A brand that sells toys online needs a walking plush terrier. A child of three or older leads it on a wired lead and works it from a handset. On one command the dog walks; on the other it stands, yaps and wags. It needn't steer. Buyers choose it for its long white coat, dark eyes and bow tie. They send it back if it arrives broken, eats fur, or dies the first time a child holds its legs or tail.

It is used indoors on hard floors and short carpet, and wiped clean. It runs on AA cells (IEC LR6, up to 14.5 mm across, 49.2 to 50.5 mm long), which the buyer fits and may fit the wrong way round.

The maker is a toy factory with plastics moulding, sewing, assembly and printing. Its suppliers offer die casting, stamping, turning, springs, electronics, motors, foam, extrusion, blow moulding and wood.

| Need | Target or limit |
|---|---|
| Volume | 100,000 a year |
| Works cost | 8 US dollars without cells |
| Dog, over fur and ears | 250 long x 135 wide x 230 mm high |
| Mass with cells | 500 g |
| Cells | four at most |
| Electrical rating | 3 V, 1.2 W |
| Walking speed | at least 50 mm/s |
| Walking time on a set | at least 3 h |
| Free lead | at least 550 mm |
| Thumb force | 5 N at most; stops when released |
| Pull on eyes, nose, tail, lead, feet | 90 N, nothing comes off |
| Legs or tail held while running | no damage |
| Drop | 850 mm onto a hard floor, still works |
| Safety | EN 71-1, EN 62115; cells behind a tool-operated door |

# The design

## What a 500 g dog asks of 1.2 W

Dragging 500 g, or 4.9 N, at a friction of 0.4 takes 2 N at the floor. With the leg pivots 70 mm up, that is about 140 mN m at the legs.

A small 130-size motor on 3 V gives about 0.9 mN m at 7,200 rpm. That is 0.68 W out for 1.2 W in (0.4 A). The other cases are abuse: a held leg, a held tail, a 90 N pull and a drop.

## One motor, two behaviours

| Choice | Taken | Alternative, and why it loses |
|---|---|---|
| Walk or yap | One reversing motor and a sliding selector gear | Two motors: a second motor and reduction to buy, against the cost aim |
| Voice | Bellows and reed, worked by the same motor | Speaker and sound board: more bought parts, and the tail still needs a drive |
| Propulsion | Swinging legs with one-way rollers | Plain rubber feet: they grip equally both ways, so the dog rocks on the spot |
| Reversing | Four cells with a centre tap, one wiper, three cores | Two cells: a double-pole switch and a fourth core in the lead |

The selector wheel slides 1.4 mm between two ramp pinions. Turned one way it drives the walk pinion. Turned the other way, the ramps push it across to the bark pinion.

## Gears and crank

The walking train is 10:40, 10:40, 10:45, which is 72:1 and gives 100 rpm at the cranks. The bark train ends in 10:40, so 64:1 and 1.9 yaps a second.

Each crank pin has a 3.6 mm throw and runs in a slot 17 mm above the front leg's pivot, so the leg swings asin(3.6/17) = 12.2° each way. A 92 mm side link joins the same pin to a post below the rear pivot, which swings the rear leg the opposite way. With the cranks half a turn apart, diagonal legs move together.

- Needed at the crank, at its worst with the pin lowest: 140 x 3.6/(17 - 3.6) = 38 mN m.
- Available: 0.9 x 16 x 0.8 = 11.5 mN m at the selector, then x 4.5 x 0.9 = about 47 mN m.

All gears are module 0.5, with wheels 3 mm wide, and every mesh runs acetal on nylon. Up to the crankshaft they sit on 2 mm steel shafts, the selector on a 2.6 mm collar; at these speeds ball bearings would only add cost. The cranks' own 8 mm journals carry the leg load in the gearbox walls.

## When a child holds a leg

A spring presses the leg gear onto four 30° studs with about 8 N. It slips near 8 N x 7 mm x tan(30° + 15°) = 56 mN m, allowing 15° for friction. I expect 52 to 68 over a lot. The motor's stall through cells, fuse and lead is estimated at 78 to 94 mN m, so the clutch gives first. At 68 mN m a paw pushes with about 68/3.6 x 17/64 = 5 N in mid-stroke, and harder near the ends of its swing, where the crank gains leverage.

The tail's backbone is a coil spring, 7.5 mm across and 52 mm long. Hold the tail and the spring bends while the drive runs on. Side covers close off crank and link from fingers and fur, and their edges stop the legs at 13°.

## Feet that roll only forward

Each foot has a 12 mm soft tyre on a ten-tooth ratchet hub. A weighted pawl locks it on the backward stroke. The axle moves 2 x 64 x sin 12.2° = 27 mm per stroke. Two strokes a turn at 1.67 turns a second give about 90 mm/s. Ten teeth let a roller turn back up to 36°, or 3.8 mm, before it locks.

The axle is also a rivet through leg and foot cap, so the cap can't be sprung off to free small parts.

## Yap and wag

A snail cam draws a lever back 2.4 mm and drops it. The lever's 41.5 : 11.1 ratio makes that a 9 mm stroke at the bellows, about 4.4 ml of air. The spring's 4.2 N at the bellows is 16 N at the cam. Lifting and rubbing take about 30 of the 41 mN m at the bark gear. An eccentric on the same gear swings the tail staff through a rod, by roughly 23° each way.

## Cells, lead and handset

The cells lie two above two in the belly, which keeps 92 g low. Each has a spring at its flat end and a stud at its pip. Plastic lips stand proud of the stud, so a reversed cell makes no contact.

The centre tap goes to the motor. Both battery ends go through resettable fuses (0.5 A hold, 1 A trip) and up the lead; the third core returns whichever the wiper picks. Strain reliefs moulded onto the lead are trapped at the torso and the handset. The 8.4 mm head behind a 5 mm hole bears 90 N at 2.5 MPa.

Two springs centre the slider. At 4 mm of travel they push back with 2 x 0.46 x 4 = 3.7 N.

## Materials and processes at 100,000 a year

| Pieces | Material | Process and what it asks |
|---|---|---|
| Torso, gearbox, head core, covers, legs, links, handset | ABS | Injection moulded; 1.5 to 2 mm main walls, draft, openings on the parting |
| Motor pinion, selector, leg and bark gears, cranks, pawls | Acetal | Injection moulded; cored thick places |
| First gear, ramp pinions, overload plate, lever, ratchet hubs | PA6 | Injection moulded |
| Tyres, reliefs, wrist loop | TPU | Injection moulded |
| Bellows | LDPE | Blow moulded; only the neck's outside is a fit |
| Shafts with collars, rivets | Cold-heading steel | Headed from wire |
| Crankshaft | S235 | Sawn from 3 mm square bar; the square sets the crank angle |
| Battery contacts; wiper | Nickel-plated DC01; phosphor bronze | Stamped |
| Coat, sleeves, ears; bow | Plush; satin | Shaped and sewn |

Moulding gears with their cams, hubs and ramp teeth in one piece serves the cost aim. Motor, screws, ribbon and stuffing fibre are bought; 26 screws are one size, 2.6 x 8.

## Building from the right side, and service

The gearbox is loaded into its right half and closed; the second crank goes on last. Gearbox, battery box, tail staff, sounder and spring then drop into the right torso half. Lead and motor are plugged in and the left half is screwed on. Links, legs and covers follow, then padding and the sewn skin. The head goes on its post, and the face is drawn over it.

The buyer opens only the battery door, held by a hook and one captive screw. Other repairs to the dog mean opening a seam, so the train must be run before the skin goes on.

## Check against the brief

| Target | Verdict |
|---|---|
| 100,000 a year | Every process suits it; mould cavities and hand-sewing time have to be worked out |
| 8 dollars | Not costed; one motor, no sound board and moulded gears serve it. Parts, sewing and assembly must be priced before release |
| 250 x 135 x 230 mm | Met: about 220 x 120 x 210 |
| 500 g | Met: 440 g, estimated from the parts |
| Four cells | Met: four; 2 x 14.5 = 29 mm fits the 29.8 x 29.6 mm bay. For all lengths the springs must press from 4.7 to 6 mm |
| 3 V, 1.2 W | Open: 3 V x 0.4 A is just 1.2 W, and the current is still to be measured. The lead's two supply cores have 6 V between them, so the marked rating must be checked too |
| 50 mm/s | To be tested: 90 without slip, less in practice. Losing 0.4 V in cells, fuse and lead and 3.8 mm a stroke in the ratchets leaves about 65; worn cells give less, and may call for finer ratchet teeth |
| 3 h walking | To be tested: about 2 Ah / 0.4 A = 5 h |
| 550 mm lead | Met: about 620 mm |
| Thumb force, stop on release | 3.7 N from the springs; wiper and slider friction to be tested. Released, the wiper returns between its lands |
| 90 N pulls | To be tested. At the tail a pin holds the spring, whose grip alone is estimated at only about 66 N; the tail staff must be strengthened first |
| Held legs or tail | To be tested: clutch and tail spring give way |
| 850 mm drop | To be tested |
| EN 71-1, EN 62115 | To be tested; the door needs a screwdriver |
| Short carpet | To be tested: the foot caps clear the floor by only 3 mm |
| Eats no fur | To be tested: the rollers are open below, and paw fur that reaches them must be trimmed |
| Wiped clean | Not shown: try a damp cloth on coat and seams |

Trade-offs I accept:

- Walking draws on one pair of cells only, so that pair empties first.
- With all play taken up, the gears keep a contact ratio of only about 1.1.

The tail is the first thing to test. Grip alone would hold its spring to only about 90 N, with no margin. The sewn sleeve would still cover a spring pulled off its staff, but the loose wire end can pierce the plush. So a fifth foot pin, 2 mm thick, crosses the staff's spigot through a gap wound into the spring, whose coils pinch it; nearly three turns lie under it and can't lift past. The gap leaves 5.5 of 7.5 turns on the spigot, so grip falls to about 90 x 5.5/7.5 = 66 N, and the pin must hold the rest. At 90 N it bears on the 5.8 mm spigot with 90/(2 x 5.8) = 8 MPa, which ABS stands. The staff is weaker: if the spring took it all, 90 x sin 50° = 69 N across the 21.8 mm between its bearings would bend the 5 mm section to about 30 MPa. ABS yields near 40, and the fork is a notch, so it needs a fillet and a thicker or nylon staff. The free coils stretch 1 mm for each 0.8 N, so the sleeve and its seams draw tight first and carry most of a pull. The whole tail, seams included, has still to be proven at 90 N before release.

design.py (build123d, millimetres) builds the pieces and their assembly, and ends with product, the parts list, where each made piece names the folder of its shop programs. Its other words: bodies: what moves as one, the first standing still; joins: how the copies of a body hold; joints: a tree, each at 0 in the pose drawn; stops: copies that meet at the end of a range; loops: pins that close a linkage; couples: gears, screws, belts and cables; followers: pushed along until they touch; rolls: how it runs on the floor; springs: their two ends; cables: drawn only; order: each copy with the way it comes from, and how far; show: about six seconds of the product at work; along: threaded on before the wire is fixed; slings: cloth or cord fast to two bodies; bends: pressed aside as the other moves; in_place: wound, tied or threaded where it sits; yearly: how many are made in a year; spec: the ratings, loads, sizes and flows of such a product; drives: what moves each axis. Part 1 of 3:

FILE: design.py
"""Walking plush terrier on a wired lead. The dog faces -y and its left is +x; gears and legs turn about x."""
import functools
import math
import random
from bisect import bisect
from itertools import accumulate

from build123d import *


# ---------------------------------------------------------------- sizes
FRONT_Y, REAR_Y, TRACK, TAIL_Y, TAIL_LEAN = -40, 52, 36, 64, 20
PIVOT_Z = 70
WALL, SHELL, RIB_T = 1.5, 2, 1.4
DRAFT, RIB_DRAFT, SHUT_OFF_DRAFT, PLAY = 1, 0.6, 3, 0.1
SCREW_D, SCREW_L, PILOT, SCREW_HOLE, HEAD_ROOM = 2.6, 8, 2.1, 2.8, 5.3  # tapping screws 2.6 x 8
POST_D, SPIGOT_D, SPIGOT_H, SCREW_SEAT = 7.8, 5.2, 1, 2.5  # screw posts, whose spigots set the halves to each other


def polar(r, angle, about=(0, 0)):
    return about[0] + r * math.cos(math.radians(angle)), about[1] + r * math.sin(math.radians(angle))


def bearing(a, b):
    return math.degrees(math.atan2(b[1] - a[1], b[0] - a[0]))


# Gear train: shaft centres as (y, z)
MODULE, PRESSURE, SHIFT, BACKLASH = 0.5, 20, 0.35, 0.1
PINION, WHEEL, LEG_WHEEL, FACE = 10, 40, 45, 3
STAGE, LEG_STAGE = MODULE * (PINION + WHEEL) / 2, MODULE * (PINION + LEG_WHEEL) / 2 - 0.03  # set close, as the legs' load parts it
THROW, LEG_ARM = 3.6, 17
CRANK_AT = FRONT_Y, PIVOT_Z + LEG_ARM
CLUTCH_AT = polar(LEG_STAGE, 8, CRANK_AT)
FIRST_AT = polar(STAGE, 105, CLUTCH_AT)
MOTOR_AT = polar(STAGE, 90, FIRST_AT)
BARK_AT = polar(STAGE, 0, CLUTCH_AT)
LEVER_AT = -3, 100
SHAFT_D, SHAFT_L, SHAFT_SEAT = 2, 35.6, 5
RUNNING, JOURNAL_PLAY = 0.08, 0.12  # with all play taken up, each mesh keeps a contact ratio of 1.1
SHAFT_HOLE, GEAR_HOLE, SHAFT_PRESS = 2.05, SHAFT_D + RUNNING, 1.93
MOTOR_X, MOTOR_PINION_X, MOTOR_PINION_L = 9, 11.2, 5
FIRST_WHEEL_X, FIRST_PINION_L = 12.5, 6

# Selector, with a ramp pinion on each side
SELECTOR_X, SELECTOR_SLIDE, COLLAR_D = 1.7, 1.4, 2.6
DOGS, DOG_H, DOG_L, DOG_R = 3, 1.2, 3, 4.2
DOG_FLANGE, RAMP_PINION_L = 1.5, 6
WALK_PINION_X = SELECTOR_X + FACE + DOG_H + PLAY
BARK_PINION_X = SELECTOR_X - SELECTOR_SLIDE - DOG_H - PLAY
COLLAR = BARK_PINION_X + PLAY / 2, WALK_PINION_X - PLAY / 2

# Overload clutch, cranks and bark cam
LEG_GEAR_X, PLATE_T, PLATE_D = 8, 2, 18
STUD_R, STUD_TIP, STUD_H, STUD_RAMP = 7, 1.5, 0.5, 30
CRANKSHAFT_W, CRANKSHAFT_R, CRANKSHAFT_L, CRANK_PRESS, PLATE_PRESS = 3, 0.4, 44, 2.93, 2.95
CRANK_HUB_D, CRANK_HUB_X, JOURNAL_D, JOURNAL_X = 5.8, 14, 8, 17.3
LEG_GEAR_HOLE = CRANK_HUB_D + 0.15  # it runs on a nylon hub, which swells
CRANK_X, CRANK_T, CRANK_D = 23.1, 2.4, 12.8
PIN_D, PIN_HOLE, PIN_CORE, PIN_X = 5, 5.3, 1.8, 30.6
BARK_GEAR_X, ECCENTRIC, ECCENTRIC_D = -6.6, 3.1, 10.4
CAM_LOW, CAM_RISE, CAM_SWEEP, CAM_POSE = 5.4, 2.4, 270, 250
CAM_END_WALL = 15  # degrees by which the cam's pocket ends short of the drop
CAM_COLLAR = BARK_GEAR_X + 2 * FACE, 5.8

# Motor: a 130 can motor for 3 V
MOTOR_D, MOTOR_FLATS, MOTOR_L, MOTOR_CAP = 20.1, 15.1, 25, 5
MOTOR_BOSS, MOTOR_BOSS_H, MOTOR_SHAFT_L = 6.1, 1.6, 9
TAB_L, TAB_R = 3, 6.6

# Gearbox, torso and head core: side outlines as (y, z), half widths in x
GEARBOX = [(-56.3, 71.2), (-4, 71.2), (13, 88), (13, 105.5), (-17.5, 105.5), (-17.5, 123), (-41.5, 123), (-55.5, 108)]
GEARBOX_X, GEARBOX_R = 19, 5
GEARBOX_PEG, PEG_D, CRANK_BOSS_D = (3, 90), 4, 13.4
GEARBOX_SCREWS = [(-51.7, 75.7), (-50.5, 106), (8, 100.5)]
ROD_WINDOW, LEVER_WINDOW = (5, 16, 83, 95), (-27.5, -4, 70, 74)
HEM_Z, BACK_Z, CHEST_Y, NAPE_Z = 44, 108.5, -59, 126
TORSO = [(CHEST_Y, HEM_Z), (75, HEM_Z), (75, BACK_Z), (-14.5, BACK_Z), (-14.5, NAPE_Z), (-43, NAPE_Z), (CHEST_Y, 109)]
TORSO_X, TORSO_R, TORSO_EDGE = 22.5, 8, 7
TORSO_SCREWS = [(-10.5, 48.6), (33, 103.5), (70, 99), (70, 62)]
LUG_AT, LUG_W, LUG_X = (-34, 139), 16, 7
NECK_SCREW = LUG_AT[0], 130.3
LEAD_Y = 18.5
SKULL_AT, SKULL_R, WADDING = (LUG_AT[0], 161), 34, 6
SKULL_SCREWS = [LUG_AT, (LUG_AT[0], 181)]

# Legs and feet
LINK_X, LINK_T, LINK_W, LINK_RING, LINK_L = 25.8, 2, 7, 8.6, REAR_Y - FRONT_Y
LINK_TILT = 2 * math.degrees(math.atan(LEG_ARM / LINK_L))
LEG_X, LEG_T, LEG_W, LEG_DEEP, ARM_W = 28.1, 2, 16, 12, 11.2
HUB_D, HUB_L, PIVOT_D, THRUST_D = 10, 5, 6, 16
ROLLER_D, ROLLER_L, ROLLER_X, FOOT_PIN_L = 12, 8, 3.4, 12.6
RIVET_HEAD, RIVET_RIM, RIVET_HOLLOW, RIVET_EDGE = (3.4, 0.6), (3, 0.35), (1.3, 1), 3
RATCHET_D, RATCHET_L, RATCHET_TEETH, RATCHET_DEEP, RATCHET_HEX = 9.2, 2.4, 10, 1, 5
HUB_GATE_SINK = 0.6
LEG_L, SOLE_Z = PIVOT_Z - ROLLER_D / 2, 4.5
PAWL_RISE, PAWL_L, PAWL_TIP, PAWL_WEIGHT, PAWL_STOP = 11.5, 10.2, 0.4, (3, 3.6), 3
CAP_SCREW_RISE = 22

# Side covers: outlines as (y, z), that of the hood about a leg's pivot
COVER_Z, LEG_STOP = 45.5, 13
COVER = [(-46, COVER_Z), (-15, COVER_Z), (-10, 60.5), (13, 58.5), (24, COVER_Z), (58, COVER_Z), (58, 76), (2, 81.5), (-29.5, 97.8), (-52.3, 97.8), (-52.3, 62)]
COVER_X, HOOD_X, HOOD_TOP = PIN_X + 0.4 + WALL, LEG_X + LEG_DEEP + 0.3 + WALL, (11.6, 11.9)
COVER_SCREWS = [(-20, 52), (31, 50.5)]
PIVOT_X, PIVOT_SPIGOT, WEAR_RIB_Z = LEG_X + HUB_L + 2 * PLAY, 0.8, 51.5

# Sounder and tail
BELLOWS_Z, BELLOWS_D, BELLOWS_WAIST, BELLOWS_WIDER, BELLOWS_WALL = 58.5, 24, 13, 12, 0.25
BELLOWS_FOLDS, FOLD_FLAT = 8, 0.7
BELLOWS_NECK, NECK_L, SOUND_HOLE = 14, 8, 8.3
BELLOWS_MOUTH, REED_FLANGE, REED_CAP, REED_CAP_L = 4.7, 1.2, 16.6, 3
PAD_Y, PAD_T, PAD_D = -17.5, 3, 15
ARM_AT, STAFF_TILT, STAFF_D, STAFF_ARM_D, STAFF_BEARINGS = (58, BARK_AT[1]), 30, 5, 4, (-7.2, 14.6)
STAFF_ARM_L, STAFF_FORK, SPIGOT_SEAT, SPIGOT_L, TAIL_SLOT = 13, 4.6, 8, 7.5, (55.2, 65.8, 9.2)
ROD_X, ROD_T, ROD_W, ROD_RIB, ROD_EYE = BARK_GEAR_X - FACE + 2 * PLAY, 2, 6, 3.5, 10
ROD_L = math.hypot(ARM_AT[0] - BARK_AT[0], ECCENTRIC)

# Battery box for four AA cells (IEC LR6: at most 14.5 across, 49.2 to 50.5 long, pip at most 5.5 across and at least 1 high), two above two
CELL_D, CELL_L, PIP_D, PIP_H = 14.3, 50.3, 5.1, 1.2
BAY_W, BAY_L, BAY_H, BAY_WALL = 29.8, 57, 29.6, 1.3
BAY_Y, DOOR_SCREW_Y, DOOR_SCREW_L = 30, 33.8, 14
BOX_W, BOX_L = (size + 2 * (BAY_WALL + BAY_H * math.tan(math.radians(RIB_DRAFT))) for size in (BAY_W, BAY_L))
CELL_X, CELL_ZS = 7.4, (7.5, 22)
CELLS = [(way * CELL_X, z, way) for z in CELL_ZS for way in (1, -1)]  # x, z, and the way along y that its pip points; an upper cell's pip has no spring to pass
DOOR_T, HOOK_W, HOOK_REACH, HOOK_ROOM = 2, 18, 1.9, 3.6
DOOR_RIB_XS, DOOR_RIB_H, DOOR_RIB_END = (8.5, 14.5), 4, 1
DOOR_WAIST = (DOOR_SCREW_L + DOOR_T) / 2 + PLAY
RIBBON_W, RIBBON_T, RIBBON_R = 10, 0.2, 1

# Contacts and fuse board
STRIP, CONTACT_W, CONTACT_BARB, TAG_W, TAG_TOP, TAP_ASIDE = 0.3, 8, 0.16, 1.8, 33.6, 6.5
PLUS_D, PLUS_H, PLUS_RECESS = 1.6, 1.1, 0.6
LIP_Z, LIP_GAP, LIP_T, CONTACT_SLOT = 3, 7, 1, 8.7
CONTACT_Y = BAY_L / 2 - PLAY / 2 - STRIP
TAG_HOLES = [(x - aside, CONTACT_Y + STRIP / 2) for x in (CELL_X, -CELL_X) for aside in (0, TAP_ASIDE)]
BOARD_T, FUSE_BOARD, FUSE_BOARD_Y, TAG_BAR = 1.2, (25, 32), 15.7, (33, 8)
BOARD_PEG, PEG_HOLE, TAG_HOLE = (-8.6, 3.7), 2.7, 2
FUSE_PLUGS = (0, 5.7), (0, 15.7)

UP, DOWN = (Align.CENTER, Align.CENTER, Align.MIN), (Align.CENTER, Align.CENTER, Align.MAX)
CUT, KEEP = Mode.SUBTRACT, Mode.INTERSECT


# ---------------------------------------------------------------- features
def slope(length, angle=DRAFT):
    return abs(length) * math.tan(math.radians(angle))


def boss(at, d, root, tip, mode=Mode.ADD, draft=DRAFT):
    """A round boss or hole along z: d across at its tip, and wider toward its root by the draft."""
    with Locations(Plane((*at, root), (1, 0, 0), (0, 0, tip - root))):
        if draft:
            return Cone(d / 2 + slope(tip - root, draft), d / 2, abs(tip - root), align=UP, mode=mode)
        return Cylinder(d / 2, abs(tip - root), align=UP, mode=mode)


def drawn(sketch, root, tip, mode=Mode.ADD, draft=0):
    """A sketch drawn along z from root to tip, narrowing by the draft."""
    faces = [face if face.normal_at().Z * (tip - root) > 0 else -face for face in (Pos(0, 0, root) * sketch).faces()]
    return extrude(faces, abs(tip - root), taper=draft, mode=mode)


def rib(x0, x1, y0, y1, root, tip, mode=Mode.ADD, draft=RIB_DRAFT):
    """A square rib or pocket along z; its sizes hold at the tip."""
    with BuildSketch() as plan:
        with Locations(((x0 + x1) / 2, (y0 + y1) / 2)):
            Rectangle(abs(x1 - x0) + 2 * slope(tip - root, draft), abs(y1 - y0) + 2 * slope(tip - root, draft))
    return drawn(plan.sketch, root, tip, mode, draft)


def rod(start, end, d, mode=Mode.ADD):
    """A round bar or bore between two points."""
    with Locations(Plane(start, z_dir=Vector(end) - Vector(start))):
        return Cylinder(d / 2, math.dist(start, end), align=UP, mode=mode)


def turned(profile, mode=Mode.ADD):
    """A profile of (radius, z), revolved about z."""
    with BuildSketch(Plane.XZ) as section:
        Polygon(*profile, align=None)
    return revolve(section.sketch, Axis.Z, mode=mode)


def groove(inner, outer, face, floor):
    """A ring-shaped pocket that keeps a wheel's web thin."""
    lean = slope(floor - face, 10)
    return turned([(inner, face), (inner + lean, floor), (outer - lean, floor), (outer, face)], CUT)


def lead_in(d, face, way, at=(0, 0), size=0.3):
    """The chamfer at the mouth of a bore, which goes in along way."""
    boss(at, d, face, face + way * size, CUT, 45)


def tub(corners, radius, depth, edge, inset=0.0):
    """Half of a housing, solid: a rounded side outline drawn from the parting, with a round edge."""
    with BuildPart() as body:
        with BuildSketch() as outline:
            Polygon(*corners, align=None)
            hollow = [b for a, b, c in zip(corners, corners[1:], corners[2:]) if (bearing(b, c) - bearing(a, b)) % 360 > 180]
            fillet([v for v in outline.vertices() if (v.X, v.Y) in hollow], WALL)
            fillet([v for v in outline.vertices() if (v.X, v.Y) in corners], radius)
            if inset:
                offset(amount=-inset)
        extrude(amount=depth - inset, taper=DRAFT)
        fillet(body.faces().sort_by(Axis.Z)[-1].edges(), edge - inset)
    return body.part


def screw_post(at, side, depth, within):
    """A hollow post from the wall to the parting. The left half takes the screw's head, the right half its thread."""
    add(boss(at, POST_D, depth, 0, Mode.PRIVATE, RIB_DRAFT) & within)
    if side > 0:
        boss(at, HEAD_ROOM, depth + WALL, SCREW_SEAT, CUT, RIB_DRAFT)
        boss(at, SPIGOT_D + PLAY, 0, SPIGOT_H + PLAY, CUT, 5)
        boss(at, SCREW_HOLE, 0, depth, CUT, 0)
    else:
        boss(at, SPIGOT_D, 0, -SPIGOT_H, draft=5)
        boss(at, HEAD_ROOM, depth + WALL, SCREW_L - SCREW_SEAT, CUT, RIB_DRAFT)
        boss(at, PILOT - PLAY, -SPIGOT_H, SCREW_L - SCREW_SEAT, CUT, RIB_DRAFT)


def on_side(part, side):
    return part if side > 0 else mirror(part, Plane.XY)


# ---------------------------------------------------------------- gears and shafts
def teeth(count, turn=0):
    """An involute spur outline; pinions are shifted out and wheels in by as much."""
    shift, pitch, pressure = SHIFT if count == PINION else -SHIFT, MODULE * count / 2, math.radians(PRESSURE)
    base, root, tip = pitch * math.cos(pressure), pitch - MODULE * (1.25 - shift), pitch + MODULE * min(1 + shift, 1.2)
    involute = lambda a: math.tan(a) - a
    thick = MODULE * (math.pi / 2 + 2 * shift * math.tan(pressure)) - BACKLASH / 2
    half = lambda r: math.degrees(thick / 2 / pitch + involute(pressure) - involute(math.acos(min(base / r, 1))))
    radii = (base, (base + tip) / 2, tip) if count == PINION else (root, (base + tip) / 2, tip)
    with BuildSketch() as tooth:
        with BuildLine():
            left, right = (ThreePointArc(*(polar(r, way * half(r)) for r in radii)) for way in (-1, 1))
            Line(left @ 1, right @ 1)
            Polyline(left @ 0, polar(root - 0.3, -half(base)), polar(root - 0.3, half(base)), right @ 0)
        make_face()
    with BuildSketch() as outline:
        Circle(root)
        with PolarLocations(0, count, turn):
            add(tooth.sketch)
    return outline.sketch


@functools.cache
def ramp_dogs():
    """Ramp teeth on z = 0: the steep flank drives when they turn left, and the ramp slips the other way."""
    with BuildPart() as dogs:
        for k in range(DOGS):
            with BuildSketch(Plane.YZ.rotated((0, 0, 360 * k / DOGS)).offset(SHAFT_D)):
                Polygon((-DOG_L, 0), (-PLAY / 4, 0), (-PLAY / 4, DOG_H), (-0.5, DOG_H), align=None)
            extrude(amount=DOG_R)
        boss((0, 0), 2 * DOG_R - 2 * PLAY, 0, DOG_H, KEEP, 0)
    return dogs.part


def make_motor_pinion():
    with BuildPart() as pinion:
        drawn(teeth(PINION), 0, MOTOR_PINION_L)
        boss((0, 0), SHAFT_PRESS, 0, MOTOR_PINION_L, CUT, 0)
        lead_in(SHAFT_PRESS, 0, 1)
    return pinion.part


def make_first_gear():
    with BuildPart() as gear:
        drawn(teeth(WHEEL), FIRST_WHEEL_X, FIRST_WHEEL_X + FACE)
        boss((0, 0), 6.4, FIRST_WHEEL_X, FIRST_PINION_L)
        drawn(teeth(PINION), FIRST_PINION_L, 0)
        groove(2.8, 7.8, FIRST_WHEEL_X + FACE, FIRST_WHEEL_X + WALL)
        boss((0, 0), GEAR_HOLE, 0, FIRST_WHEEL_X + FACE, CUT, 0)
        for mouth, way in ((0, 1), (FIRST_WHEEL_X + FACE, -1)):
            boss((0, 0), GEAR_HOLE, mouth, mouth + way * SHAFT_SEAT, CUT, RIB_DRAFT)
    return gear.part


def make_selector_gear():
    with BuildPart() as gear:
        drawn(teeth(WHEEL), 0, FACE)
        groove(DOG_R + 0.4, 7.8, FACE, FACE - 0.7)
        groove(DOG_R + 0.4, 7.8, 0, 0.7)
        add([Pos(0, 0, FACE) * ramp_dogs(), Rot(180, 0, 0) * ramp_dogs()])
        boss((0, 0), COLLAR_D + RUNNING, 0, FACE, CUT, 0)
    return gear.part


def make_ramp_pinion():
    with BuildPart() as pinion:
        boss((0, 0), 2 * DOG_R, 0, -DOG_FLANGE, draft=0)
        drawn(teeth(PINION), -DOG_FLANGE, -RAMP_PINION_L)
        add(ramp_dogs())
        boss((0, 0), GEAR_HOLE, 0, -RAMP_PINION_L, CUT, 0)
    return pinion.part


def make_leg_gear():
    """It turns and slides on the overload plate's hub; a spring presses its dimples onto the plate's studs."""
    with BuildPart() as gear:
        drawn(teeth(LEG_WHEEL), 0, FACE)
        groove(4.6, 9, FACE, FACE - 1)
        for k in range(4):
            boss(polar(STUD_R, 90 * k), STUD_TIP - 3 * PLAY, 0, STUD_H + PLAY, CUT, 90 - STUD_RAMP)
        boss((0, 0), LEG_GEAR_HOLE, 0, FACE, CUT, 0)
        lead_in(LEG_GEAR_HOLE, 0, 1)
    return gear.part


def square(width):
    with BuildSketch() as section:
        RectangleRounded(width, width, CRANKSHAFT_R)
    return section.sketch


def make_overload_plate():
    """It is pushed onto the square crankshaft, and both cranks seat on its ends."""
    end, hub = -LEG_GEAR_X - CRANK_HUB_X, CRANK_HUB_X - LEG_GEAR_X
    with BuildPart() as plate:
        boss((0, 0), CRANK_HUB_D, 0, hub, draft=0)
        chamfer(plate.faces().sort_by(Axis.Z)[-1].edges(), 0.2)
        boss((0, 0), PLATE_D, 0, -PLATE_T, draft=0)
        boss((0, 0), CRANK_HUB_D, -PLATE_T, end, draft=RIB_DRAFT)
        for k in range(4):
            boss(polar(STUD_R, 90 * k), STUD_TIP, 0, STUD_H, draft=90 - STUD_RAMP)
        drawn(square(PLATE_PRESS), hub, -PLATE_T, CUT)
        drawn(square(PLATE_PRESS + 2 * slope(end + PLATE_T, RIB_DRAFT)), end, -PLATE_T, CUT, RIB_DRAFT)
    return plate.part


def make_crank():
    """Its square bore sets its pin half a turn from the other crank's."""
    with BuildPart() as crank:
        boss((0, 0), CRANK_D, CRANK_X, CRANK_X + CRANK_T, draft=0)
        boss((0, 0), JOURNAL_D, CRANK_X, JOURNAL_X, draft=RIB_DRAFT)
        boss((0, 0), CRANK_HUB_D, JOURNAL_X, CRANK_HUB_X, draft=RIB_DRAFT)
        boss((THROW, 0), PIN_D, CRANK_X + CRANK_T, PIN_X, draft=RIB_DRAFT)
        chamfer([crank.faces().sort_by(Axis.Z)[end].edges()[0] for end in (0, -1)], 0.3)
        boss((THROW, 0), PIN_CORE, PIN_X, CRANK_X + CRANK_T, CUT)
        drawn(square(CRANK_PRESS), CRANK_HUB_X, CRANKSHAFT_L / 2 + 0.6, CUT)
        loft([Pos(0, 0, CRANK_HUB_X + deep) * square(CRANK_PRESS + wider) for deep, wider in ((0, 0.4), (1, 0))], mode=CUT)
    return crank.part


def pointed(d, length):
    with BuildPart() as shaft:
        Cylinder(d / 2, length)
        chamfer(shaft.edges().filter_by(GeomType.CIRCLE), 0.3)
    return shaft.part


def make_crankshaft():
    with BuildPart() as shaft:
        extrude(square(CRANKSHAFT_W), CRANKSHAFT_L / 2, both=True)
    return shaft.part


def make_gear_shaft():
    return pointed(SHAFT_D, SHAFT_L)


def collared(collar):
    with BuildPart() as shaft:
        add(make_gear_shaft())
        boss((0, 0), COLLAR_D, *collar, draft=0)
    return shaft.part


def make_camshaft():
    """The bark gear is pressed over its knurl, up to the collar."""
    return collared(CAM_COLLAR)


def make_clutch_shaft():
    """The selector slides on its collar, whose ends keep the two ramp pinions apart."""
    return collared(COLLAR)


def meshed(turn, at, count, other_at, other_count):
    """The turn at which another gear's gap meets this gear's tooth."""
    toward = bearing(at, other_at)
    return toward + 180 + 180 / other_count + (toward - turn) * count / other_count


CRANK_TURN = 90 - LINK_TILT / 2
CLUTCH_TURN = meshed(CRANK_TURN, CRANK_AT, LEG_WHEEL, CLUTCH_AT, PINION)
FIRST_TURN = meshed(CLUTCH_TURN, CLUTCH_AT, WHEEL, FIRST_AT, PINION)
MOTOR_TURN = meshed(FIRST_TURN, FIRST_AT, WHEEL, MOTOR_AT, PINION)
BARK_TURN = meshed(CLUTCH_TURN, CLUTCH_AT, PINION, BARK_AT, WHEEL)


def cam_radius(angle):
    return CAM_LOW + CAM_RISE * angle / CAM_SWEEP


def make_bark_gear():
    """A wheel with the bark's snail cam on one face and the tail's eccentric on the other. After its drop the cam dwells, while the bellows empties. A wall across the drop props the cam's peak."""
    with BuildPart() as gear:
        drawn(teeth(WHEEL, BARK_TURN), 0, FACE)
        for inset, span, root, mode in ((0, CAM_SWEEP, FACE, Mode.ADD), (WALL, CAM_SWEEP - CAM_END_WALL, WALL, CUT)):
            with BuildSketch(mode=Mode.PRIVATE) as snail:
                with BuildLine():
                    rise = Spline([polar(cam_radius(a) - inset, CAM_POSE - a) for a in range(0, span + 1, 15)])
                    drop = Line(rise @ 1, polar(CAM_LOW - inset, CAM_POSE - span))
                    RadiusArc(drop @ 1, rise @ 0, CAM_LOW - inset)
                make_face()
            drawn(snail.sketch, root, 2 * FACE, mode)
        boss((0, 0), 2 * SHAFT_D + 0.4, WALL, 2 * FACE)
        boss((0, ECCENTRIC), ECCENTRIC_D, 0, -FACE, draft=0)
        boss((0, ECCENTRIC + 1.5), 4.4, -FACE, 0, CUT)
        boss((0, 0), SHAFT_PRESS, -FACE, 2 * FACE, CUT, 0)
        lead_in(SHAFT_PRESS, 2 * FACE, -1)
    return gear.part


def coil(outer, wire, length):
    with BuildPart() as spring:
        Cylinder(outer / 2, length, align=UP)
        Cylinder(outer / 2 - wire, length, align=UP, mode=CUT)
    return spring.part


# Springs: outer diameter, wire, fitted length
SPRING_WALL_Y = BAY_Y - BOX_L / 2 - RIB_T - 2 * PLAY
OVERLOAD_SPRING = 7.6, 0.6, JOURNAL_X - LEG_GEAR_X - FACE
BARK_SPRING = 11, 0.65, SPRING_WALL_Y - PAD_Y - PAD_T / 2
CELL_SPRING = 4.8, 0.45, 2 * CONTACT_Y - PLUS_H - CELL_L
TAIL_SPRING = 7.5, 1, 52
TAIL_GRIP = 0.3  # the tail spring's end coils open by this much on the staff's spigot


def make_overload_spring():
    return coil(*OVERLOAD_SPRING)


def make_bark_spring():
    return coil(*BARK_SPRING)


def make_cell_spring():
    return coil(*CELL_SPRING)


def make_tail_spring():
    """The tail's backbone: when a child holds or twists the tail, it bends and the drive runs on. It is wound with a gap, where its coils pinch the pin that crosses the staff's spigot."""
    with BuildPart() as spring:
        add(coil(*TAIL_SPRING))
        rod((-TAIL_SPRING[0], 0, SPIGOT_L / 2), (TAIL_SPRING[0], 0, SPIGOT_L / 2), SHAFT_PRESS, CUT)
    return spring.part


def motor_outline(grow=0.0):
    with BuildSketch() as outline:
        Circle(MOTOR_D / 2 + grow)
        Rectangle(2 * MOTOR_D, MOTOR_FLATS + 2 * grow, mode=KEEP)
    return outline.sketch


def make_motor():
    with BuildPart() as motor:
        drawn(motor_outline(), 0, MOTOR_CAP - MOTOR_L)
        fillet(motor.faces().sort_by(Axis.Z)[-1].edges(), 0.9)
        drawn(motor_outline(-0.5), MOTOR_CAP - MOTOR_L, -MOTOR_L)
        boss((0, 0), MOTOR_BOSS, -MOTOR_L - TAB_L / 2, MOTOR_BOSS_H, draft=0)
        boss((0, 0), SHAFT_D + 0.04, MOTOR_BOSS_H, -MOTOR_BOSS_H - 1, CUT, 0)
        with Locations((-TAB_R, 0, -MOTOR_L), (TAB_R, 0, -MOTOR_L)):
            Box(0.4, 2, TAB_L, align=DOWN)
    return motor.part


def make_motor_shaft():
    with BuildPart() as shaft:
        boss((0, 0), SHAFT_D, -MOTOR_BOSS_H - 0.9, MOTOR_SHAFT_L, draft=0)
        chamfer(shaft.edges().group_by(Axis.Z)[-1], 0.2)
    return shaft.part


def tapping_screw(length=SCREW_L, waist=0):
    with BuildPart() as screw:
        neck = [(SCREW_D / 2, -waist - 0.3), (0.95, -waist), (0.95, 0)] if waist else [(SCREW_D / 2, 0)]
        turned([(0, -length), (0.25, -length), (SCREW_D / 2, 2.1 - length), *neck, (2.45, 0), (2.45, 1.25), (1.65, 2.15), (0, 2.15)])
        with Locations((0, 0, 2.15)):
            for size in ((2.6, 0.6), (0.6, 2.6)):
                Box(*size, 1.2, align=DOWN, mode=CUT)
    return screw.part


def make_screw():
    return tapping_screw()


def make_door_screw():
    """Its thread cuts through the door, whose hole then keeps it captive by the waist; the waist is long enough for the thread to come right out of the box."""
    return tapping_screw(DOOR_SCREW_L, DOOR_WAIST)


# ---------------------------------------------------------------- gearbox
def gearbox_half(side):
    """Its x and y are the dog's y and z; the parting is z = 0."""
    body, floor = tub(GEARBOX, GEARBOX_R, GEARBOX_X, 2), GEARBOX_X - WALL
    lever_hub, bark_end = FACE + 0.4, FACE - BARK_GEAR_X
    seats = {FIRST_AT: FIRST_WHEEL_X + FACE + 2 * PLAY, CLUTCH_AT: FIRST_WHEEL_X + FACE + 4 * PLAY, BARK_AT: CAM_COLLAR[1] + 2 * PLAY, LEVER_AT: lever_hub} if side > 0 else \
        {FIRST_AT: 2 * PLAY, CLUTCH_AT: RAMP_PINION_L - BARK_PINION_X + PLAY, BARK_AT: bark_end + 2 * PLAY, LEVER_AT: lever_hub}
    with BuildPart() as half:
        add(body)
        add(tub(GEARBOX, GEARBOX_R, GEARBOX_X, 2, WALL), mode=CUT)
        under = 4 if side > 0 else MOTOR_FLATS / 2 + 1.3  # the left cradle is open below, for the first gear
        add(rib(MOTOR_AT[0] - MOTOR_D / 2 - 1.4, MOTOR_AT[0] + MOTOR_D / 2 + 1.4, MOTOR_AT[1] - under, NAPE_Z, GEARBOX_X - 1, 0, Mode.PRIVATE) & body)
        can = MOTOR_X + PLAY / 2 if side > 0 else MOTOR_L - MOTOR_X + PLAY / 2
        drawn(Pos(MOTOR_AT) * motor_outline(PLAY / 2 + slope(can, RIB_DRAFT)), 0, can, CUT, RIB_DRAFT)
        if side > 0:
            drawn(Pos(MOTOR_AT) * motor_outline(-WALL), can, floor, CUT, RIB_DRAFT)
            boss(MOTOR_AT, 3, floor, GEARBOX_X, CUT)
            with BuildSketch(mode=Mode.PRIVATE) as spacer:  # holds the walk pinion past the rim of the first gear
                with Locations(Location(CLUTCH_AT, bearing(FIRST_AT, CLUTCH_AT))):
                    Circle(3.2)
                    Circle(1.3, mode=CUT)
                    with Locations((-0.8, 0)):
                        Rectangle(8, 8, align=(Align.MAX, Align.CENTER), mode=CUT)
            drawn(spacer.sketch, floor, WALK_PINION_X + RAMP_PINION_L + PLAY, draft=RIB_DRAFT)
        else:
            rib(MOTOR_AT[0] - 8.5, MOTOR_AT[0] + 8.5, MOTOR_AT[1] - 3.5, MOTOR_AT[1] + 3.5, can, GEARBOX_X, CUT)
            rib(FIRST_AT[0] - 2, FIRST_AT[0] + 2, FIRST_AT[1], MOTOR_AT[1] - MOTOR_FLATS / 2 - 1, floor, 1)
            boss(BARK_AT, 14, floor, bark_end)  # keeps the tail rod on its eccentric
            boss(BARK_AT, 11.4, bark_end, floor, CUT)
            rib(*ROD_WINDOW, 0, bark_end + PLAY, CUT, 3)
        rib(*LEVER_WINDOW, 0, WALL + 0.4, CUT, 3)
        for at, face in seats.items():
            mouth = SHAFT_HOLE + 2 * slope(SHAFT_L / 2 + 2 * PLAY - face, RIB_DRAFT)
            boss(at, mouth + 2.3, floor, face, draft=RIB_DRAFT)
            boss(at, SHAFT_HOLE, face, SHAFT_L / 2 + 2 * PLAY, CUT, RIB_DRAFT)
            lead_in(mouth, face, 1, at, 0.2)
        for at in GEARBOX_SCREWS:
            screw_post(at, side, GEARBOX_X - 1, body)
        boss(GEARBOX_PEG, PEG_D, GEARBOX_X, TORSO_X)
        boss(CRANK_AT, CRANK_BOSS_D, GEARBOX_X, CRANK_X - 2 * PLAY)
        boss(CRANK_AT, JOURNAL_D + JOURNAL_PLAY, CRANK_X, JOURNAL_X, CUT, RIB_DRAFT)
        lead_in(JOURNAL_D + JOURNAL_PLAY + PLAY, CRANK_X - 2 * PLAY, -1, CRANK_AT)
    return on_side(half.part, side)


def make_left_gearbox_half():
    return gearbox_half(1)


def make_right_gearbox_half():
    return gearbox_half(-1)


# ---------------------------------------------------------------- torso and head core
DOOR_WINDOW = BAY_Y - BOX_L / 2 - HOOK_ROOM - PLAY, BAY_Y + DOOR_SCREW_Y + 3
RELIEF_GROOVE = 5, 2.6


def torso_half(side):
    """Its x and y are the dog's y and z; the parting is z = 0."""
    body, floor = tub(TORSO, TORSO_R, TORSO_X, TORSO_EDGE), TORSO_X - SHELL
    box_top = HEM_Z + BAY_H + BAY_WALL + 2 * PLAY
    with BuildPart() as half:
        add(body)
        with BuildSketch(mode=Mode.PRIVATE) as lug:  # the neck post
            with Locations((LUG_AT[0], LUG_AT[1] - LUG_W / 2)):
                SlotCenterToCenter(LUG_W, LUG_W, rotation=90)
        post = drawn(lug.sketch, 0, LUG_X, draft=DRAFT)
        add(tub(TORSO, TORSO_R, TORSO_X, TORSO_EDGE, SHELL), mode=CUT)
        drawn(offset(lug.sketch, -SHELL, mode=Mode.PRIVATE), 0, LUG_X - SHELL, CUT, DRAFT)
        boss(LUG_AT, POST_D + 3 * PLAY, LUG_X, 0, CUT, 0)
        for at in TORSO_SCREWS:
            screw_post(at, side, TORSO_X - 1, body)
        screw_post(NECK_SCREW, side, LUG_X - 1, post)
        for at, d in ((CRANK_AT, CRANK_BOSS_D), (GEARBOX_PEG, PEG_D)):
            boss(at, d + 2 * WALL, floor, GEARBOX_X + PLAY)
            boss(at, d + 2 * PLAY, GEARBOX_X, TORSO_X, CUT)
        for y in (FRONT_Y, REAR_Y):  # a leg turns on the post, whose end sets the side cover
            boss((y, PIVOT_Z), THRUST_D, TORSO_X, LEG_X - PLAY)
            boss((y, PIVOT_Z), THRUST_D - 2 * RIB_T, LEG_X - PLAY, TORSO_X, CUT)
            boss((y, PIVOT_Z), PIVOT_D + 2.6, TORSO_X, LEG_X - PLAY)
            boss((y, PIVOT_Z), PIVOT_D, LEG_X - PLAY, PIVOT_X + PIVOT_SPIGOT, draft=RIB_DRAFT)
            chamfer(half.faces().filter_by(Plane.XY).sort_by_distance((y, PIVOT_Z, HOOD_X))[0].edges(), 0.3)
            boss((y, PIVOT_Z), HEAD_ROOM, floor, PIVOT_X - SCREW_L, CUT)
            boss((y, PIVOT_Z), PILOT - PLAY, PIVOT_X + PIVOT_SPIGOT, PIVOT_X - SCREW_L + WALL, CUT, RIB_DRAFT)
        rib(FRONT_Y - 9, FRONT_Y + 9, WEAR_RIB_Z, WEAR_RIB_Z + RIB_T, TORSO_X, LEG_X - 2 * PLAY)  # bears a front leg that is pushed inward
        for at in COVER_SCREWS:
            boss(at, SPIGOT_D, TORSO_X - 1, COVER_X - WALL)
            boss(at, PILOT - PLAY, COVER_X - WALL, COVER_X - SCREW_L - 0.7, CUT, RIB_DRAFT)
        rib(BAY_Y - 18, BAY_Y + 12, box_top, box_top + RIB_T, floor, FUSE_BOARD[0] / 2 + 1)  # holds the battery box down
        reach = BARK_SPRING[0] / 2 + 0.2
        rib(SPRING_WALL_Y - 3, SPRING_WALL_Y + PLAY * (side < 0) - 0.5 * (side > 0), BELLOWS_Z - RIB_T / 2, BELLOWS_Z + RIB_T / 2, floor, reach)
        if side < 0:  # the bark spring's seat lies wholly in this half, so that it keeps the spring until the other is on
            rib(SPRING_WALL_Y, SPRING_WALL_Y + 1.2, BELLOWS_Z - reach - 1.2, BELLOWS_Z + reach + 1.2, floor, 0.4 - reach)
            for way in (-1, 1):
                rib(SPRING_WALL_Y - 3, SPRING_WALL_Y + 1.2, BELLOWS_Z + way * reach, BELLOWS_Z + way * (reach + 1.2), floor, 0.4 - reach)
        for low, rear in ((STAFF_BEARINGS[0] - SHELL, 20), (STAFF_BEARINGS[1], 4.5)):  # the tail staff's bearings
            with BuildSketch(mode=Mode.PRIVATE) as shelf:
                with Locations(Location(ARM_AT, STAFF_TILT) * Pos(-5, low - PLAY)):
                    Rectangle(5 + rear, SHELL + 2 * PLAY, align=Align.MIN)
            add(drawn(shelf.sketch, floor + 0.5, 0, Mode.PRIVATE, RIB_DRAFT) & body)
            rod(*((*polar(low + past, 90 + STAFF_TILT, ARM_AT), 0) for past in (-0.5, SHELL + 0.5)), STAFF_D + 2 * PLAY, CUT)
        add(rib(TAIL_SLOT[0] - 2.4, TAIL_SLOT[0] - 0.8, BACK_Z - 4, BACK_Z - 1, floor + 0.5, 0, Mode.PRIVATE) & body)  # ties the upper bearing to the back
        rib(*TAIL_SLOT[:2], BACK_Z - SHELL - 0.6, BACK_Z + 1, 0, TAIL_SLOT[2], CUT)  # its ends stop a tail that is forced aside
        rod((LEAD_Y, BACK_Z - SHELL - 1, 0), (LEAD_Y, BACK_Z + 1, 0), RELIEF_GROOVE[0], CUT)
        if side < 0:  # a fork that guides the tail rod, and keeps it on the staff's arm
            fork = ARM_AT[0] - ROD_EYE - 3
            rib(fork, fork + RIB_T, ARM_AT[1] - 7, ARM_AT[1] + 7, floor, -ROD_X - ROD_T - 1)
            rib(fork - 1, fork + 3, ARM_AT[1] - 5.5, ARM_AT[1] + 5.5, 0, 0.4 - ROD_X, CUT)
        mouth = CHEST_Y + BELLOWS_MOUTH
        add(rib(mouth + 2 * PLAY, mouth + 2 * PLAY + RIB_T, HEM_Z + 1, BELLOWS_Z + REED_CAP / 2 + 2.5, floor + 0.5, 0, Mode.PRIVATE) & body)  # a saddle for the reed holder
        rod((mouth - PLAY, BELLOWS_Z, 0), (mouth + 2, BELLOWS_Z, 0), REED_CAP + 3 * PLAY, CUT)
        for way in (-1, 1):  # these bear the reed holder's flange
            add(rib(CHEST_Y + 1, mouth - REED_FLANGE - 2 * PLAY, BELLOWS_Z + way * 5, BELLOWS_Z + way * (5 + RIB_T), floor + 0.5, 0, Mode.PRIVATE) & body)
        rod((CHEST_Y - 1, BELLOWS_Z, 0), (CHEST_Y + SHELL + 0.5, BELLOWS_Z, 0), SOUND_HOLE, CUT)
        rib(*DOOR_WINDOW, HEM_Z - 2, HEM_Z + SHELL + 1, 0, BOX_W / 2 + PLAY, CUT)
    return on_side(half.part, side)


def make_left_torso_half():
    return torso_half(1)


def make_right_torso_half():
    return torso_half(-1)


STOP_Y = (LEG_W / 2 - 0.2) / math.cos(math.radians(LEG_STOP)) + slope(PIVOT_Z - COVER_Z, LEG_STOP)
COVER_EDGE = Plane((0, COVER_Z + PLAY, 0), z_dir=(0, 1, -slope(1, SHUT_OFF_DRAFT)))


@functools.cache
def cover_body(inset=0.0):
    """A shallow tray over crank and link, with a hood over each leg; its rim is z = 0."""
    half, (top_half, top), skirt = STOP_Y + WALL + slope(HOOD_X - TORSO_X), HOOD_TOP, COVER_Z - 8
    flare = half + (half - top_half) * (COVER_Z - skirt) / (PIVOT_Z + top - COVER_Z)
    with BuildPart() as body:
        add(tub(COVER, 6, COVER_X - TORSO_X, 2.2, inset))
        for y in (FRONT_Y, REAR_Y):
            add(tub([(y - flare, skirt), (y + flare, skirt), (y + top_half, PIVOT_Z + top), (y - top_half, PIVOT_Z + top)], 4.5, HOOD_X - TORSO_X, 2.2, inset))
        if not inset:
            split(bisect_by=COVER_EDGE)
    return body.part


def side_cover(side):
    """It keeps fingers and fur out of the linkage. Each hood bears its leg against a pull outward, and its edges stop the leg just past the end of the stride."""
    hub = PIVOT_X - TORSO_X
    with BuildPart() as cover:
        add(cover_body())
        add(cover_body(WALL), mode=CUT)
        for at in ((FRONT_Y, PIVOT_Z), (REAR_Y, PIVOT_Z)):
            boss(at, PIVOT_D + 2.4, HOOD_X - TORSO_X - WALL, hub)
            boss(at, HEAD_ROOM, HOOD_X - TORSO_X, hub + PIVOT_SPIGOT + WALL, CUT)
            boss(at, PIVOT_D + 2 * PLAY, hub, hub + PIVOT_SPIGOT, CUT)
            boss(at, SCREW_HOLE, hub, HOOD_X - TORSO_X, CUT, 0)
        for at in COVER_SCREWS:
            boss(at, SCREW_HOLE + 2 * PLAY, 0, COVER_X - TORSO_X, CUT, 0)
    return on_side(cover.part, side)


def make_left_side_cover():
    return side_cover(1)


def make_right_side_cover():
    return side_cover(-1)


def dome(radius, height=None):
    with BuildPart() as cap:
        with BuildSketch(Plane.XZ):
            Ellipse(radius, height) if height else Circle(radius)
            Rectangle(3 * radius, 3 * radius, align=Align.MIN, mode=KEEP)
        revolve()
    return cap.part


def head_core_half(side):
    body = Pos(SKULL_AT) * dome(SKULL_R)
    with BuildPart() as half:
        add(body)
        add(Pos(SKULL_AT) * dome(SKULL_R - SHELL), mode=CUT)
        for at in SKULL_SCREWS:
            screw_post(at, side, SKULL_R, Pos(SKULL_AT) * dome(SKULL_R - SHELL / 2))
        rib(LUG_AT[0] - LUG_W / 2, LUG_AT[0] + LUG_W / 2, NAPE_Z, LUG_AT[1] - POST_D / 2 - 0.4, 0, LUG_X + PLAY, CUT)
    return on_side(half.part, side)


def make_left_head_core():
    return head_core_half(1)


def make_right_head_core():
    return head_core_half(-1)


# ---------------------------------------------------------------- legs
POST_AT = polar(LEG_ARM, -90 - LINK_TILT)
FOOT_PINS, CAP_SCREW = ((0, -LEG_L), (0, PAWL_RISE - LEG_L)), (0, CAP_SCREW_RISE - LEG_L)
FOOT_PIN_X, CAP_X, CAP_TOP, CHANNEL = 1.2, ROLLER_X + ROLLER_L + 2 * PLAY, CAP_SCREW[1] + 4.5, LEG_W / 2 - 0.2
CAP_BOSS_X = FOOT_PIN_X + FOOT_PIN_L + 2 * PLAY + 1.2


def leg(front):
    """A channel, about its pivot and with its web on z = 0. A front leg is slotted for the crank pin; a rear leg has a post for the side link. A cross wall keeps fibre out of the foot."""
    sole, inner = SOLE_Z - PIVOT_Z, CHANNEL - RIB_T
    with BuildPart() as core:
        with BuildSketch():
            with Locations((0, LEG_W / 2)):
                Rectangle(LEG_W, LEG_W / 2 + 0.2 - sole, align=(Align.CENTER, Align.MAX))
            if front:
                SlotCenterPoint((0, LEG_ARM - THROW), (0, LEG_ARM + THROW - 0.6), ARM_W)
            else:
                with Locations(POST_AT):
                    Circle(LINK_RING / 2)
        extrude(amount=LEG_T)
        rib(-CHANNEL, CHANNEL, sole, CHANNEL, LEG_T, LEG_DEEP)
        for low, high in ((sole - 1, CAP_TOP + PLAY), (CAP_TOP + PLAY + RIB_T, -HUB_D / 2 - RIB_T), (0.3 - HUB_D / 2, inner)):
            rib(-inner, inner, low, high, LEG_DEEP, LEG_T, CUT)
        boss((0, 0), HUB_D, LEG_T, HUB_L)
        rib(-inner - 0.5, inner + 0.5, -RIB_T / 2, RIB_T / 2, LEG_T, HUB_L - 0.4)
        if front:
            with BuildSketch(mode=Mode.PRIVATE) as slot:
                with Locations((0, LEG_ARM)):
                    SlotCenterToCenter(2 * THROW + 0.6, PIN_HOLE, rotation=90)
            drawn(slot.sketch, 0, LEG_T, CUT)
        else:
            boss(POST_AT, PIN_D, 0, TORSO_X + 2 * PLAY - LEG_X, draft=RIB_DRAFT)  # its end bears on the torso when the leg is pushed inward
            boss(POST_AT, PIN_CORE, TORSO_X + 2 * PLAY - LEG_X, 0, CUT)
        boss(FOOT_PINS[0], 2 * RIVET_EDGE, 0, LEG_T, draft=0)
        for at, floor in zip(FOOT_PINS, (0, FOOT_PIN_X - 2 * PLAY)):
            boss(at, 2 * SHAFT_D + 0.6, LEG_T, ROLLER_X - 2 * PLAY)
            boss(at, SHAFT_HOLE, ROLLER_X, floor, CUT, 0)
            lead_in(SHAFT_HOLE, ROLLER_X - 2 * PLAY, -1, at)
        boss(FOOT_PINS[0], RIVET_HEAD[0] + 2 * PLAY, 0, RIVET_HEAD[1], CUT)  # sinks the rivet's head under the sleeve's hem
        boss(CAP_SCREW, SPIGOT_D, LEG_T, CAP_X)
        boss(CAP_SCREW, PILOT - PLAY, CAP_X, LEG_T, CUT, RIB_DRAFT)
        boss((0, 0), PIVOT_D + 2.5 * PLAY, 0, HUB_L, CUT, RIB_DRAFT)
    return core.part


def make_foot_cap():
    """In the leg's frame: it closes the channel and holds the outer ends of the roller's rivet and the pawl's pin."""
    low, high = -LEG_L - RIVET_EDGE, CAP_TOP
    with BuildPart() as cap:
        for half, root, tip in ((CHANNEL, LEG_DEEP, LEG_DEEP + WALL), (CHANNEL - RIB_T, LEG_DEEP, CAP_X)):
            with BuildSketch(mode=Mode.PRIVATE) as plan:
                with Locations((0, (low + high) / 2)):
                    RectangleRounded(2 * half, high - low, 3.5)
            drawn(plan.sketch, root, tip, draft=DRAFT)
        for at, top in zip(FOOT_PINS, (CAP_BOSS_X, FOOT_PIN_X + FOOT_PIN_L + 2 * PLAY)):
            boss(at, 2 * SHAFT_D + 0.6, LEG_DEEP + WALL, CAP_BOSS_X)
            boss(at, SHAFT_HOLE, CAP_X, top, CUT, 0)
            lead_in(SHAFT_HOLE, CAP_X, 1, at)
        boss(CAP_SCREW, SCREW_HOLE, CAP_X, LEG_DEEP + WALL, CUT, 0)
    return cap.part


def make_front_leg():
    return leg(True)


def make_left_rear_leg():
    return leg(False)


def make_right_rear_leg():
    return on_side(leg(False), -1)


def make_side_link():
    """Its rib begins clear of the crank's disc."""
    with BuildPart() as link:
        with BuildSketch():
            with Locations((0, 0), (LINK_L, 0)):
                Circle(LINK_RING / 2)
            Rectangle(LINK_L, LINK_W, align=(Align.MIN, Align.CENTER))
        extrude(amount=LINK_T)
        rib(CRANK_D / 2 + THROW + 1, LINK_L, -WALL, WALL, 0, CRANK_X - LINK_X + 0.2)
        boss((LINK_L, 0), LINK_RING - 0.2, 0, CRANK_X - LINK_X)
        for x in (0, LINK_L):
            boss((x, 0), PIN_HOLE, LINK_T, CRANK_X - LINK_X, CUT, 0)
    return link.part


def make_ratchet_hub():
    """Saw teeth, whose upright flanks meet the pawl when the roller is turned backward."""
    root = RATCHET_D / 2 - RATCHET_DEEP
    with BuildPart() as hub:
        with BuildSketch():
            Polygon(*(polar(r, 360 * (k + share) / RATCHET_TEETH) for k in range(RATCHET_TEETH) for r, share in ((root, 0), (RATCHET_D / 2, 0), (RATCHET_D / 2, 0.12), (root, 0.75))), align=None)
        extrude(amount=RATCHET_L)
        with BuildSketch(Plane.XY.offset(RATCHET_L)):
            RegularPolygon(RATCHET_HEX / 2, 6, major_radius=False)
        extrude(amount=ROLLER_L - RATCHET_L)
        chamfer(hub.faces().sort_by(Axis.Z)[-1].edges(), 0.3)
        rib(0, RATCHET_HEX, -0.7, 0.7, ROLLER_L, ROLLER_L - HUB_GATE_SINK, CUT, 5)  # sinks the gate's stub below the running face
        boss((0, 0), SHAFT_D + 2 * PLAY, 0, ROLLER_L, CUT, 0)
    return hub.part

def make_foot_roller():
    """A soft tyre, pressed onto the hub's hexagon."""
    with BuildPart() as roller:
        boss((0, 0), ROLLER_D - 2 * slope(ROLLER_L - RATCHET_L, RIB_DRAFT), RATCHET_L, ROLLER_L - 2 * PLAY, draft=RIB_DRAFT)
        fillet(roller.faces().sort_by(Axis.Z)[-1].edges(), 0.5)
        with BuildSketch():
            RegularPolygon(RATCHET_HEX / 2 - 0.04, 6, major_radius=False)
        extrude(amount=ROLLER_L, mode=CUT)
    return roller.part


PAWL_SEAT = RATCHET_D / 2 - RATCHET_DEEP + PAWL_TIP + 0.02
PAWL_LEAN = math.degrees(math.acos((PAWL_RISE ** 2 + PAWL_L ** 2 - PAWL_SEAT ** 2) / (2 * PAWL_RISE * PAWL_L)))


def make_pawl():
    """It stands on the teeth as a strut, nearly along their tangent. Its weight, ahead and above, drops it in, and meets the leg's flange before the pawl could pass over the hub."""
    d, rise = PAWL_WEIGHT
    ahead = CHANNEL - RIB_T - d / 2 - slope(rise, PAWL_STOP)
    with BuildPart() as pawl:
        with BuildSketch():
            Polygon((0, -1.4), (PAWL_L - 2.2, -1.2), (PAWL_L, -PAWL_TIP), (PAWL_L, PAWL_TIP), (PAWL_L - 2, 0), (0, 0.8), align=None)
            with Locations((PAWL_L, 0)):
                Circle(PAWL_TIP)
        extrude(amount=RATCHET_L - 0.4)
        with BuildSketch(mode=Mode.PRIVATE) as hub:
            Circle(SHAFT_D + 0.2)
            weight = polar(math.hypot(ahead, rise), PAWL_LEAN + 90 + bearing((0, 0), (-ahead, rise)))
            SlotCenterPoint((weight[0] / 2, weight[1] / 2), weight, d)
        drawn(hub.sketch, 0, ROLLER_L, draft=RIB_DRAFT)
        boss((0, 0), SHAFT_D + 2 * PLAY, 0, ROLLER_L, CUT, 0)
    return pawl.part


def make_foot_pin():
    return pointed(SHAFT_D, FOOT_PIN_L)


def rivet_profile(tail):
    """A semi-tubular rivet as (radius, z), with its head's top on z = 0; the tail runs from the shank round to the hollow."""
    (head, seat), (hollow, deep) = RIVET_HEAD, RIVET_HOLLOW
    return [(0, 0), (head / 2 - 0.2, 0), (head / 2, 0.2), (head / 2, seat), (SHAFT_D / 2, seat), *tail, (hollow / 2, CAP_BOSS_X - deep), (0, CAP_BOSS_X - deep)]


def make_roller_rivet():
    """The roller's axle. Its rim is rolled over the foot cap, and ties the cap to the leg."""
    rim, high = RIVET_RIM
    with BuildPart() as rivet:
        turned(rivet_profile([(SHAFT_D / 2, CAP_BOSS_X), (rim / 2, CAP_BOSS_X), (rim / 2, CAP_BOSS_X + high), (RIVET_HOLLOW[0] / 2, CAP_BOSS_X + high)]))
        fillet(rivet.faces().sort_by(Axis.Z)[-1].edges(), 0.25)
    return rivet.part


# ---------------------------------------------------------------- sounder and tail drive
def make_bark_lever():
    """About its pivot. The cam draws its nose back; when it drops, the spring drives the pad into the bellows."""
    nose = BARK_AT[0] + cam_radius(CAM_POSE) + PLAY / 4 - LEVER_AT[0], BARK_AT[1] - LEVER_AT[1]
    pad, knee = (PAD_Y - LEVER_AT[0], BELLOWS_Z - 1 - LEVER_AT[1]), (3.1, nose[1] - 6)
    spine = ((0, 0), 2), ((knee[0], -6), 3.1), (knee, 3.1), ((pad[0] + 0.55, pad[1] + PAD_D / 2 + 1.2), 2)
    with BuildPart() as lever:
        with BuildSketch():
            for (start, r0), (end, r1) in zip(spine, spine[1:]):
                way, flare = bearing(start, end), math.degrees(math.acos((r0 - r1) / math.dist(start, end)))
                Polygon(polar(r0, way - flare, start), polar(r1, way - flare, end), polar(r1, way + flare, end), polar(r0, way + flare, start), align=None)
                with Locations(end):
                    Circle(r1)
        extrude(amount=WALL, both=True)
        with BuildSketch() as beak:
            Polygon(nose, (nose[0], nose[1] - 0.5), (1.5, nose[1] - 3.5), (1.5, nose[1]), align=None)
        extrude(amount=FACE, both=True)
        for way in (-1, 1):
            boss((0, 0), 2 * SHAFT_D + 1, 0, way * (FACE + 0.2))
        with BuildSketch(Plane.XY.shift_origin((*pad, 0))):
            Polygon((-PAD_T / 2, 0), (PAD_T / 2 + 0.1, 0), (PAD_T / 2 - 0.1, PAD_D / 2), (-PAD_T / 2 + 0.8, PAD_D / 2), align=None)
        revolve(axis=Axis((*pad, 0), (1, 0, 0)))
        seat, bore = BELLOWS_Z - LEVER_AT[1], BARK_SPRING[0] / 2 - BARK_SPRING[1] - 0.4
        for way in (-1, 1):  # a cross that centres the spring
            rib(pad[0], pad[0] + PAD_T / 2 + 2.5, seat - bore, seat + bore, 0, way * 0.8)
            rib(pad[0], pad[0] + PAD_T / 2 + 2.5, seat - 0.8, seat + 0.8, 0, way * bore)
        boss((0, 0), GEAR_HOLE, -FACE - 1, FACE + 1, CUT, 0)
    return lever.part


BELLOWS_L = PAD_Y - PAD_T / 2 - CHEST_Y


def bellows_body(mouth, inside=False):
    """Oval folds on a round neck; z = 0 is the chest's outer face."""
    pitch = (BELLOWS_L - NECK_L) / BELLOWS_FOLDS
    folds = [(d / 2, NECK_L + (k + share) * pitch + way * FOLD_FLAT / 2) for k in range(BELLOWS_FOLDS) for d, share in ((BELLOWS_WAIST, 0), (BELLOWS_D, 0.5)) for way in (-1, 1)][1:] + [(BELLOWS_WAIST / 2, BELLOWS_L)]
    with BuildSketch(Plane.YZ) as section:
        Polygon(*folds, *((-r, z) for r, z in folds[::-1]), align=None)
        if inside:
            offset(amount=-BELLOWS_WALL, kind=Kind.INTERSECTION)
    with BuildPart() as body:
        extrude(section.sketch, BELLOWS_WIDER / 2, both=True)
        flank = split(section.sketch, Plane.XZ, mode=Mode.PRIVATE)
        for x in (-BELLOWS_WIDER / 2, BELLOWS_WIDER / 2):
            revolve(Pos(x, 0) * flank, Axis((x, 0, 0), (0, 0, x)), 180)
        boss((0, 0), BELLOWS_NECK - 2 * BELLOWS_WALL * inside, mouth, NECK_L + pitch / 2, draft=0)
    return body.part


def make_bellows():
    """Its stroke of 9 gives 4.4 ml and takes about 1.4 N. Only the outside of its neck fits anything; the wall there stretches least, and leaves a bore of about 11"""
    with BuildPart() as bellows:
        add(bellows_body(BELLOWS_MOUTH))
        add(bellows_body(BELLOWS_MOUTH, inside=True), mode=CUT)
    return bellows.part


# The reed is free over 14 and sounds at about 850 Hz. It shuts its port at 9.5 kPa and speaks from a third of that; the spring gives 8.5 falling to 3.4 kPa, so that a yap lasts about 0.1 s.
REED_PLUG, REED_L, REED_ROOT, REED_W, REED_T = 4.6, 18, 4, 4.4, 0.5
REED_BAR, REED_Y, REED_GAP, REED_PORT, WINDWAY = 6.4, 2.6, 0.2, 2, 2.2
REED_RIM, REED_RELIEF = 0.3, 0.5
REED_PORT_Z, WINDWAY_END = REED_PLUG + REED_L - REED_PORT, REED_PLUG + REED_L - 0.8


def make_reed_holder():
    """A cap that is pressed over the bellows' neck, with a hollow bar on which the reed lies. Its flange is trapped in the torso."""
    r, tip = BELLOWS_NECK / 2 - 0.15, REED_PLUG + REED_L + 0.5
    with BuildPart() as holder:
        boss((0, 0), REED_BAR, 0, tip, draft=RIB_DRAFT)
        with BuildSketch(Plane.YZ):  # the bed falls away from the reed's tip
            Polygon((REED_Y, REED_PLUG), (r, REED_PLUG), (r, tip), (REED_Y - REED_GAP, tip), (REED_Y, REED_PLUG + REED_ROOT), align=None)
        extrude(amount=r, both=True, mode=CUT)
        with BuildSketch(Plane.ZX.offset(REED_Y - REED_RELIEF)):  # air gets under the reed all round the port's narrow rim
            with Locations((REED_PLUG + REED_ROOT, 0)):
                Rectangle(REED_L, 2 * r, align=(Align.MIN, Align.CENTER))
            with Locations((REED_PORT_Z, 0)):
                Rectangle(REED_PORT + 2 * REED_RIM, REED_PORT + 2 * REED_RIM, mode=CUT)
        extrude(amount=r, mode=CUT)
        turned([(0, -REED_FLANGE), (REED_CAP / 2 + 1.5, -REED_FLANGE), (REED_CAP / 2 + 1.5, 0), (REED_CAP / 2, 0), (REED_CAP / 2 - PLAY / 2, REED_CAP_L), (r + 0.4, REED_CAP_L), (r, REED_CAP_L - 0.6), (r, 0), (0, 0)])
        boss((0, 0), WINDWAY, REED_PLUG, WINDWAY_END, CUT, RIB_DRAFT)
        boss((0, 0), WINDWAY + 0.4, -REED_FLANGE, REED_PLUG, CUT, 12)
        with Locations((0, 0, REED_PORT_Z)):
            Box(REED_PORT, r, REED_PORT, align=(Align.CENTER, Align.MIN, Align.CENTER), mode=CUT)
    return holder.part


def make_reed():
    with BuildPart() as reed:
        with BuildSketch():
            RectangleRounded(REED_W, REED_L - 0.2, 0.5)
        extrude(amount=REED_T)
    return reed.part


def make_tail_rod():
    """A T section that bears the motor's stall without buckling; its rib begins clear of the bark gear."""
    with BuildPart() as link:
        with BuildSketch():
            Circle(ECCENTRIC_D / 2 + PLAY + WALL)
            Rectangle(ROD_L, ROD_W, align=(Align.MIN, Align.CENTER))
            with Locations((ROD_L, 0)):
                Circle(ROD_EYE / 2)
            Circle(ECCENTRIC_D / 2 + PLAY, mode=CUT)
        extrude(amount=ROD_T / 2, both=True)
        rib(MODULE * WHEEL / 2 + ECCENTRIC + 1.2, ROD_L - ROD_EYE / 2 - 1.5, -ROD_T / 2, ROD_T / 2, ROD_T / 2, ROD_T / 2 + ROD_RIB)
        for way in (-1, 1):  # the eye opens to both faces, so that the staff's arm can swing in it
            boss((ROD_L, 0), STAFF_ARM_D + 0.6, way * ROD_T / 2, 0, CUT, 28)
    return link.part


STAFF = Pos(0, *ARM_AT) * Rot(STAFF_TILT, 0, 0)
SPIGOT = Pos(0, 0, STAFF_FORK) * Rot(-STAFF_TILT - TAIL_LEAN, 0, 0)
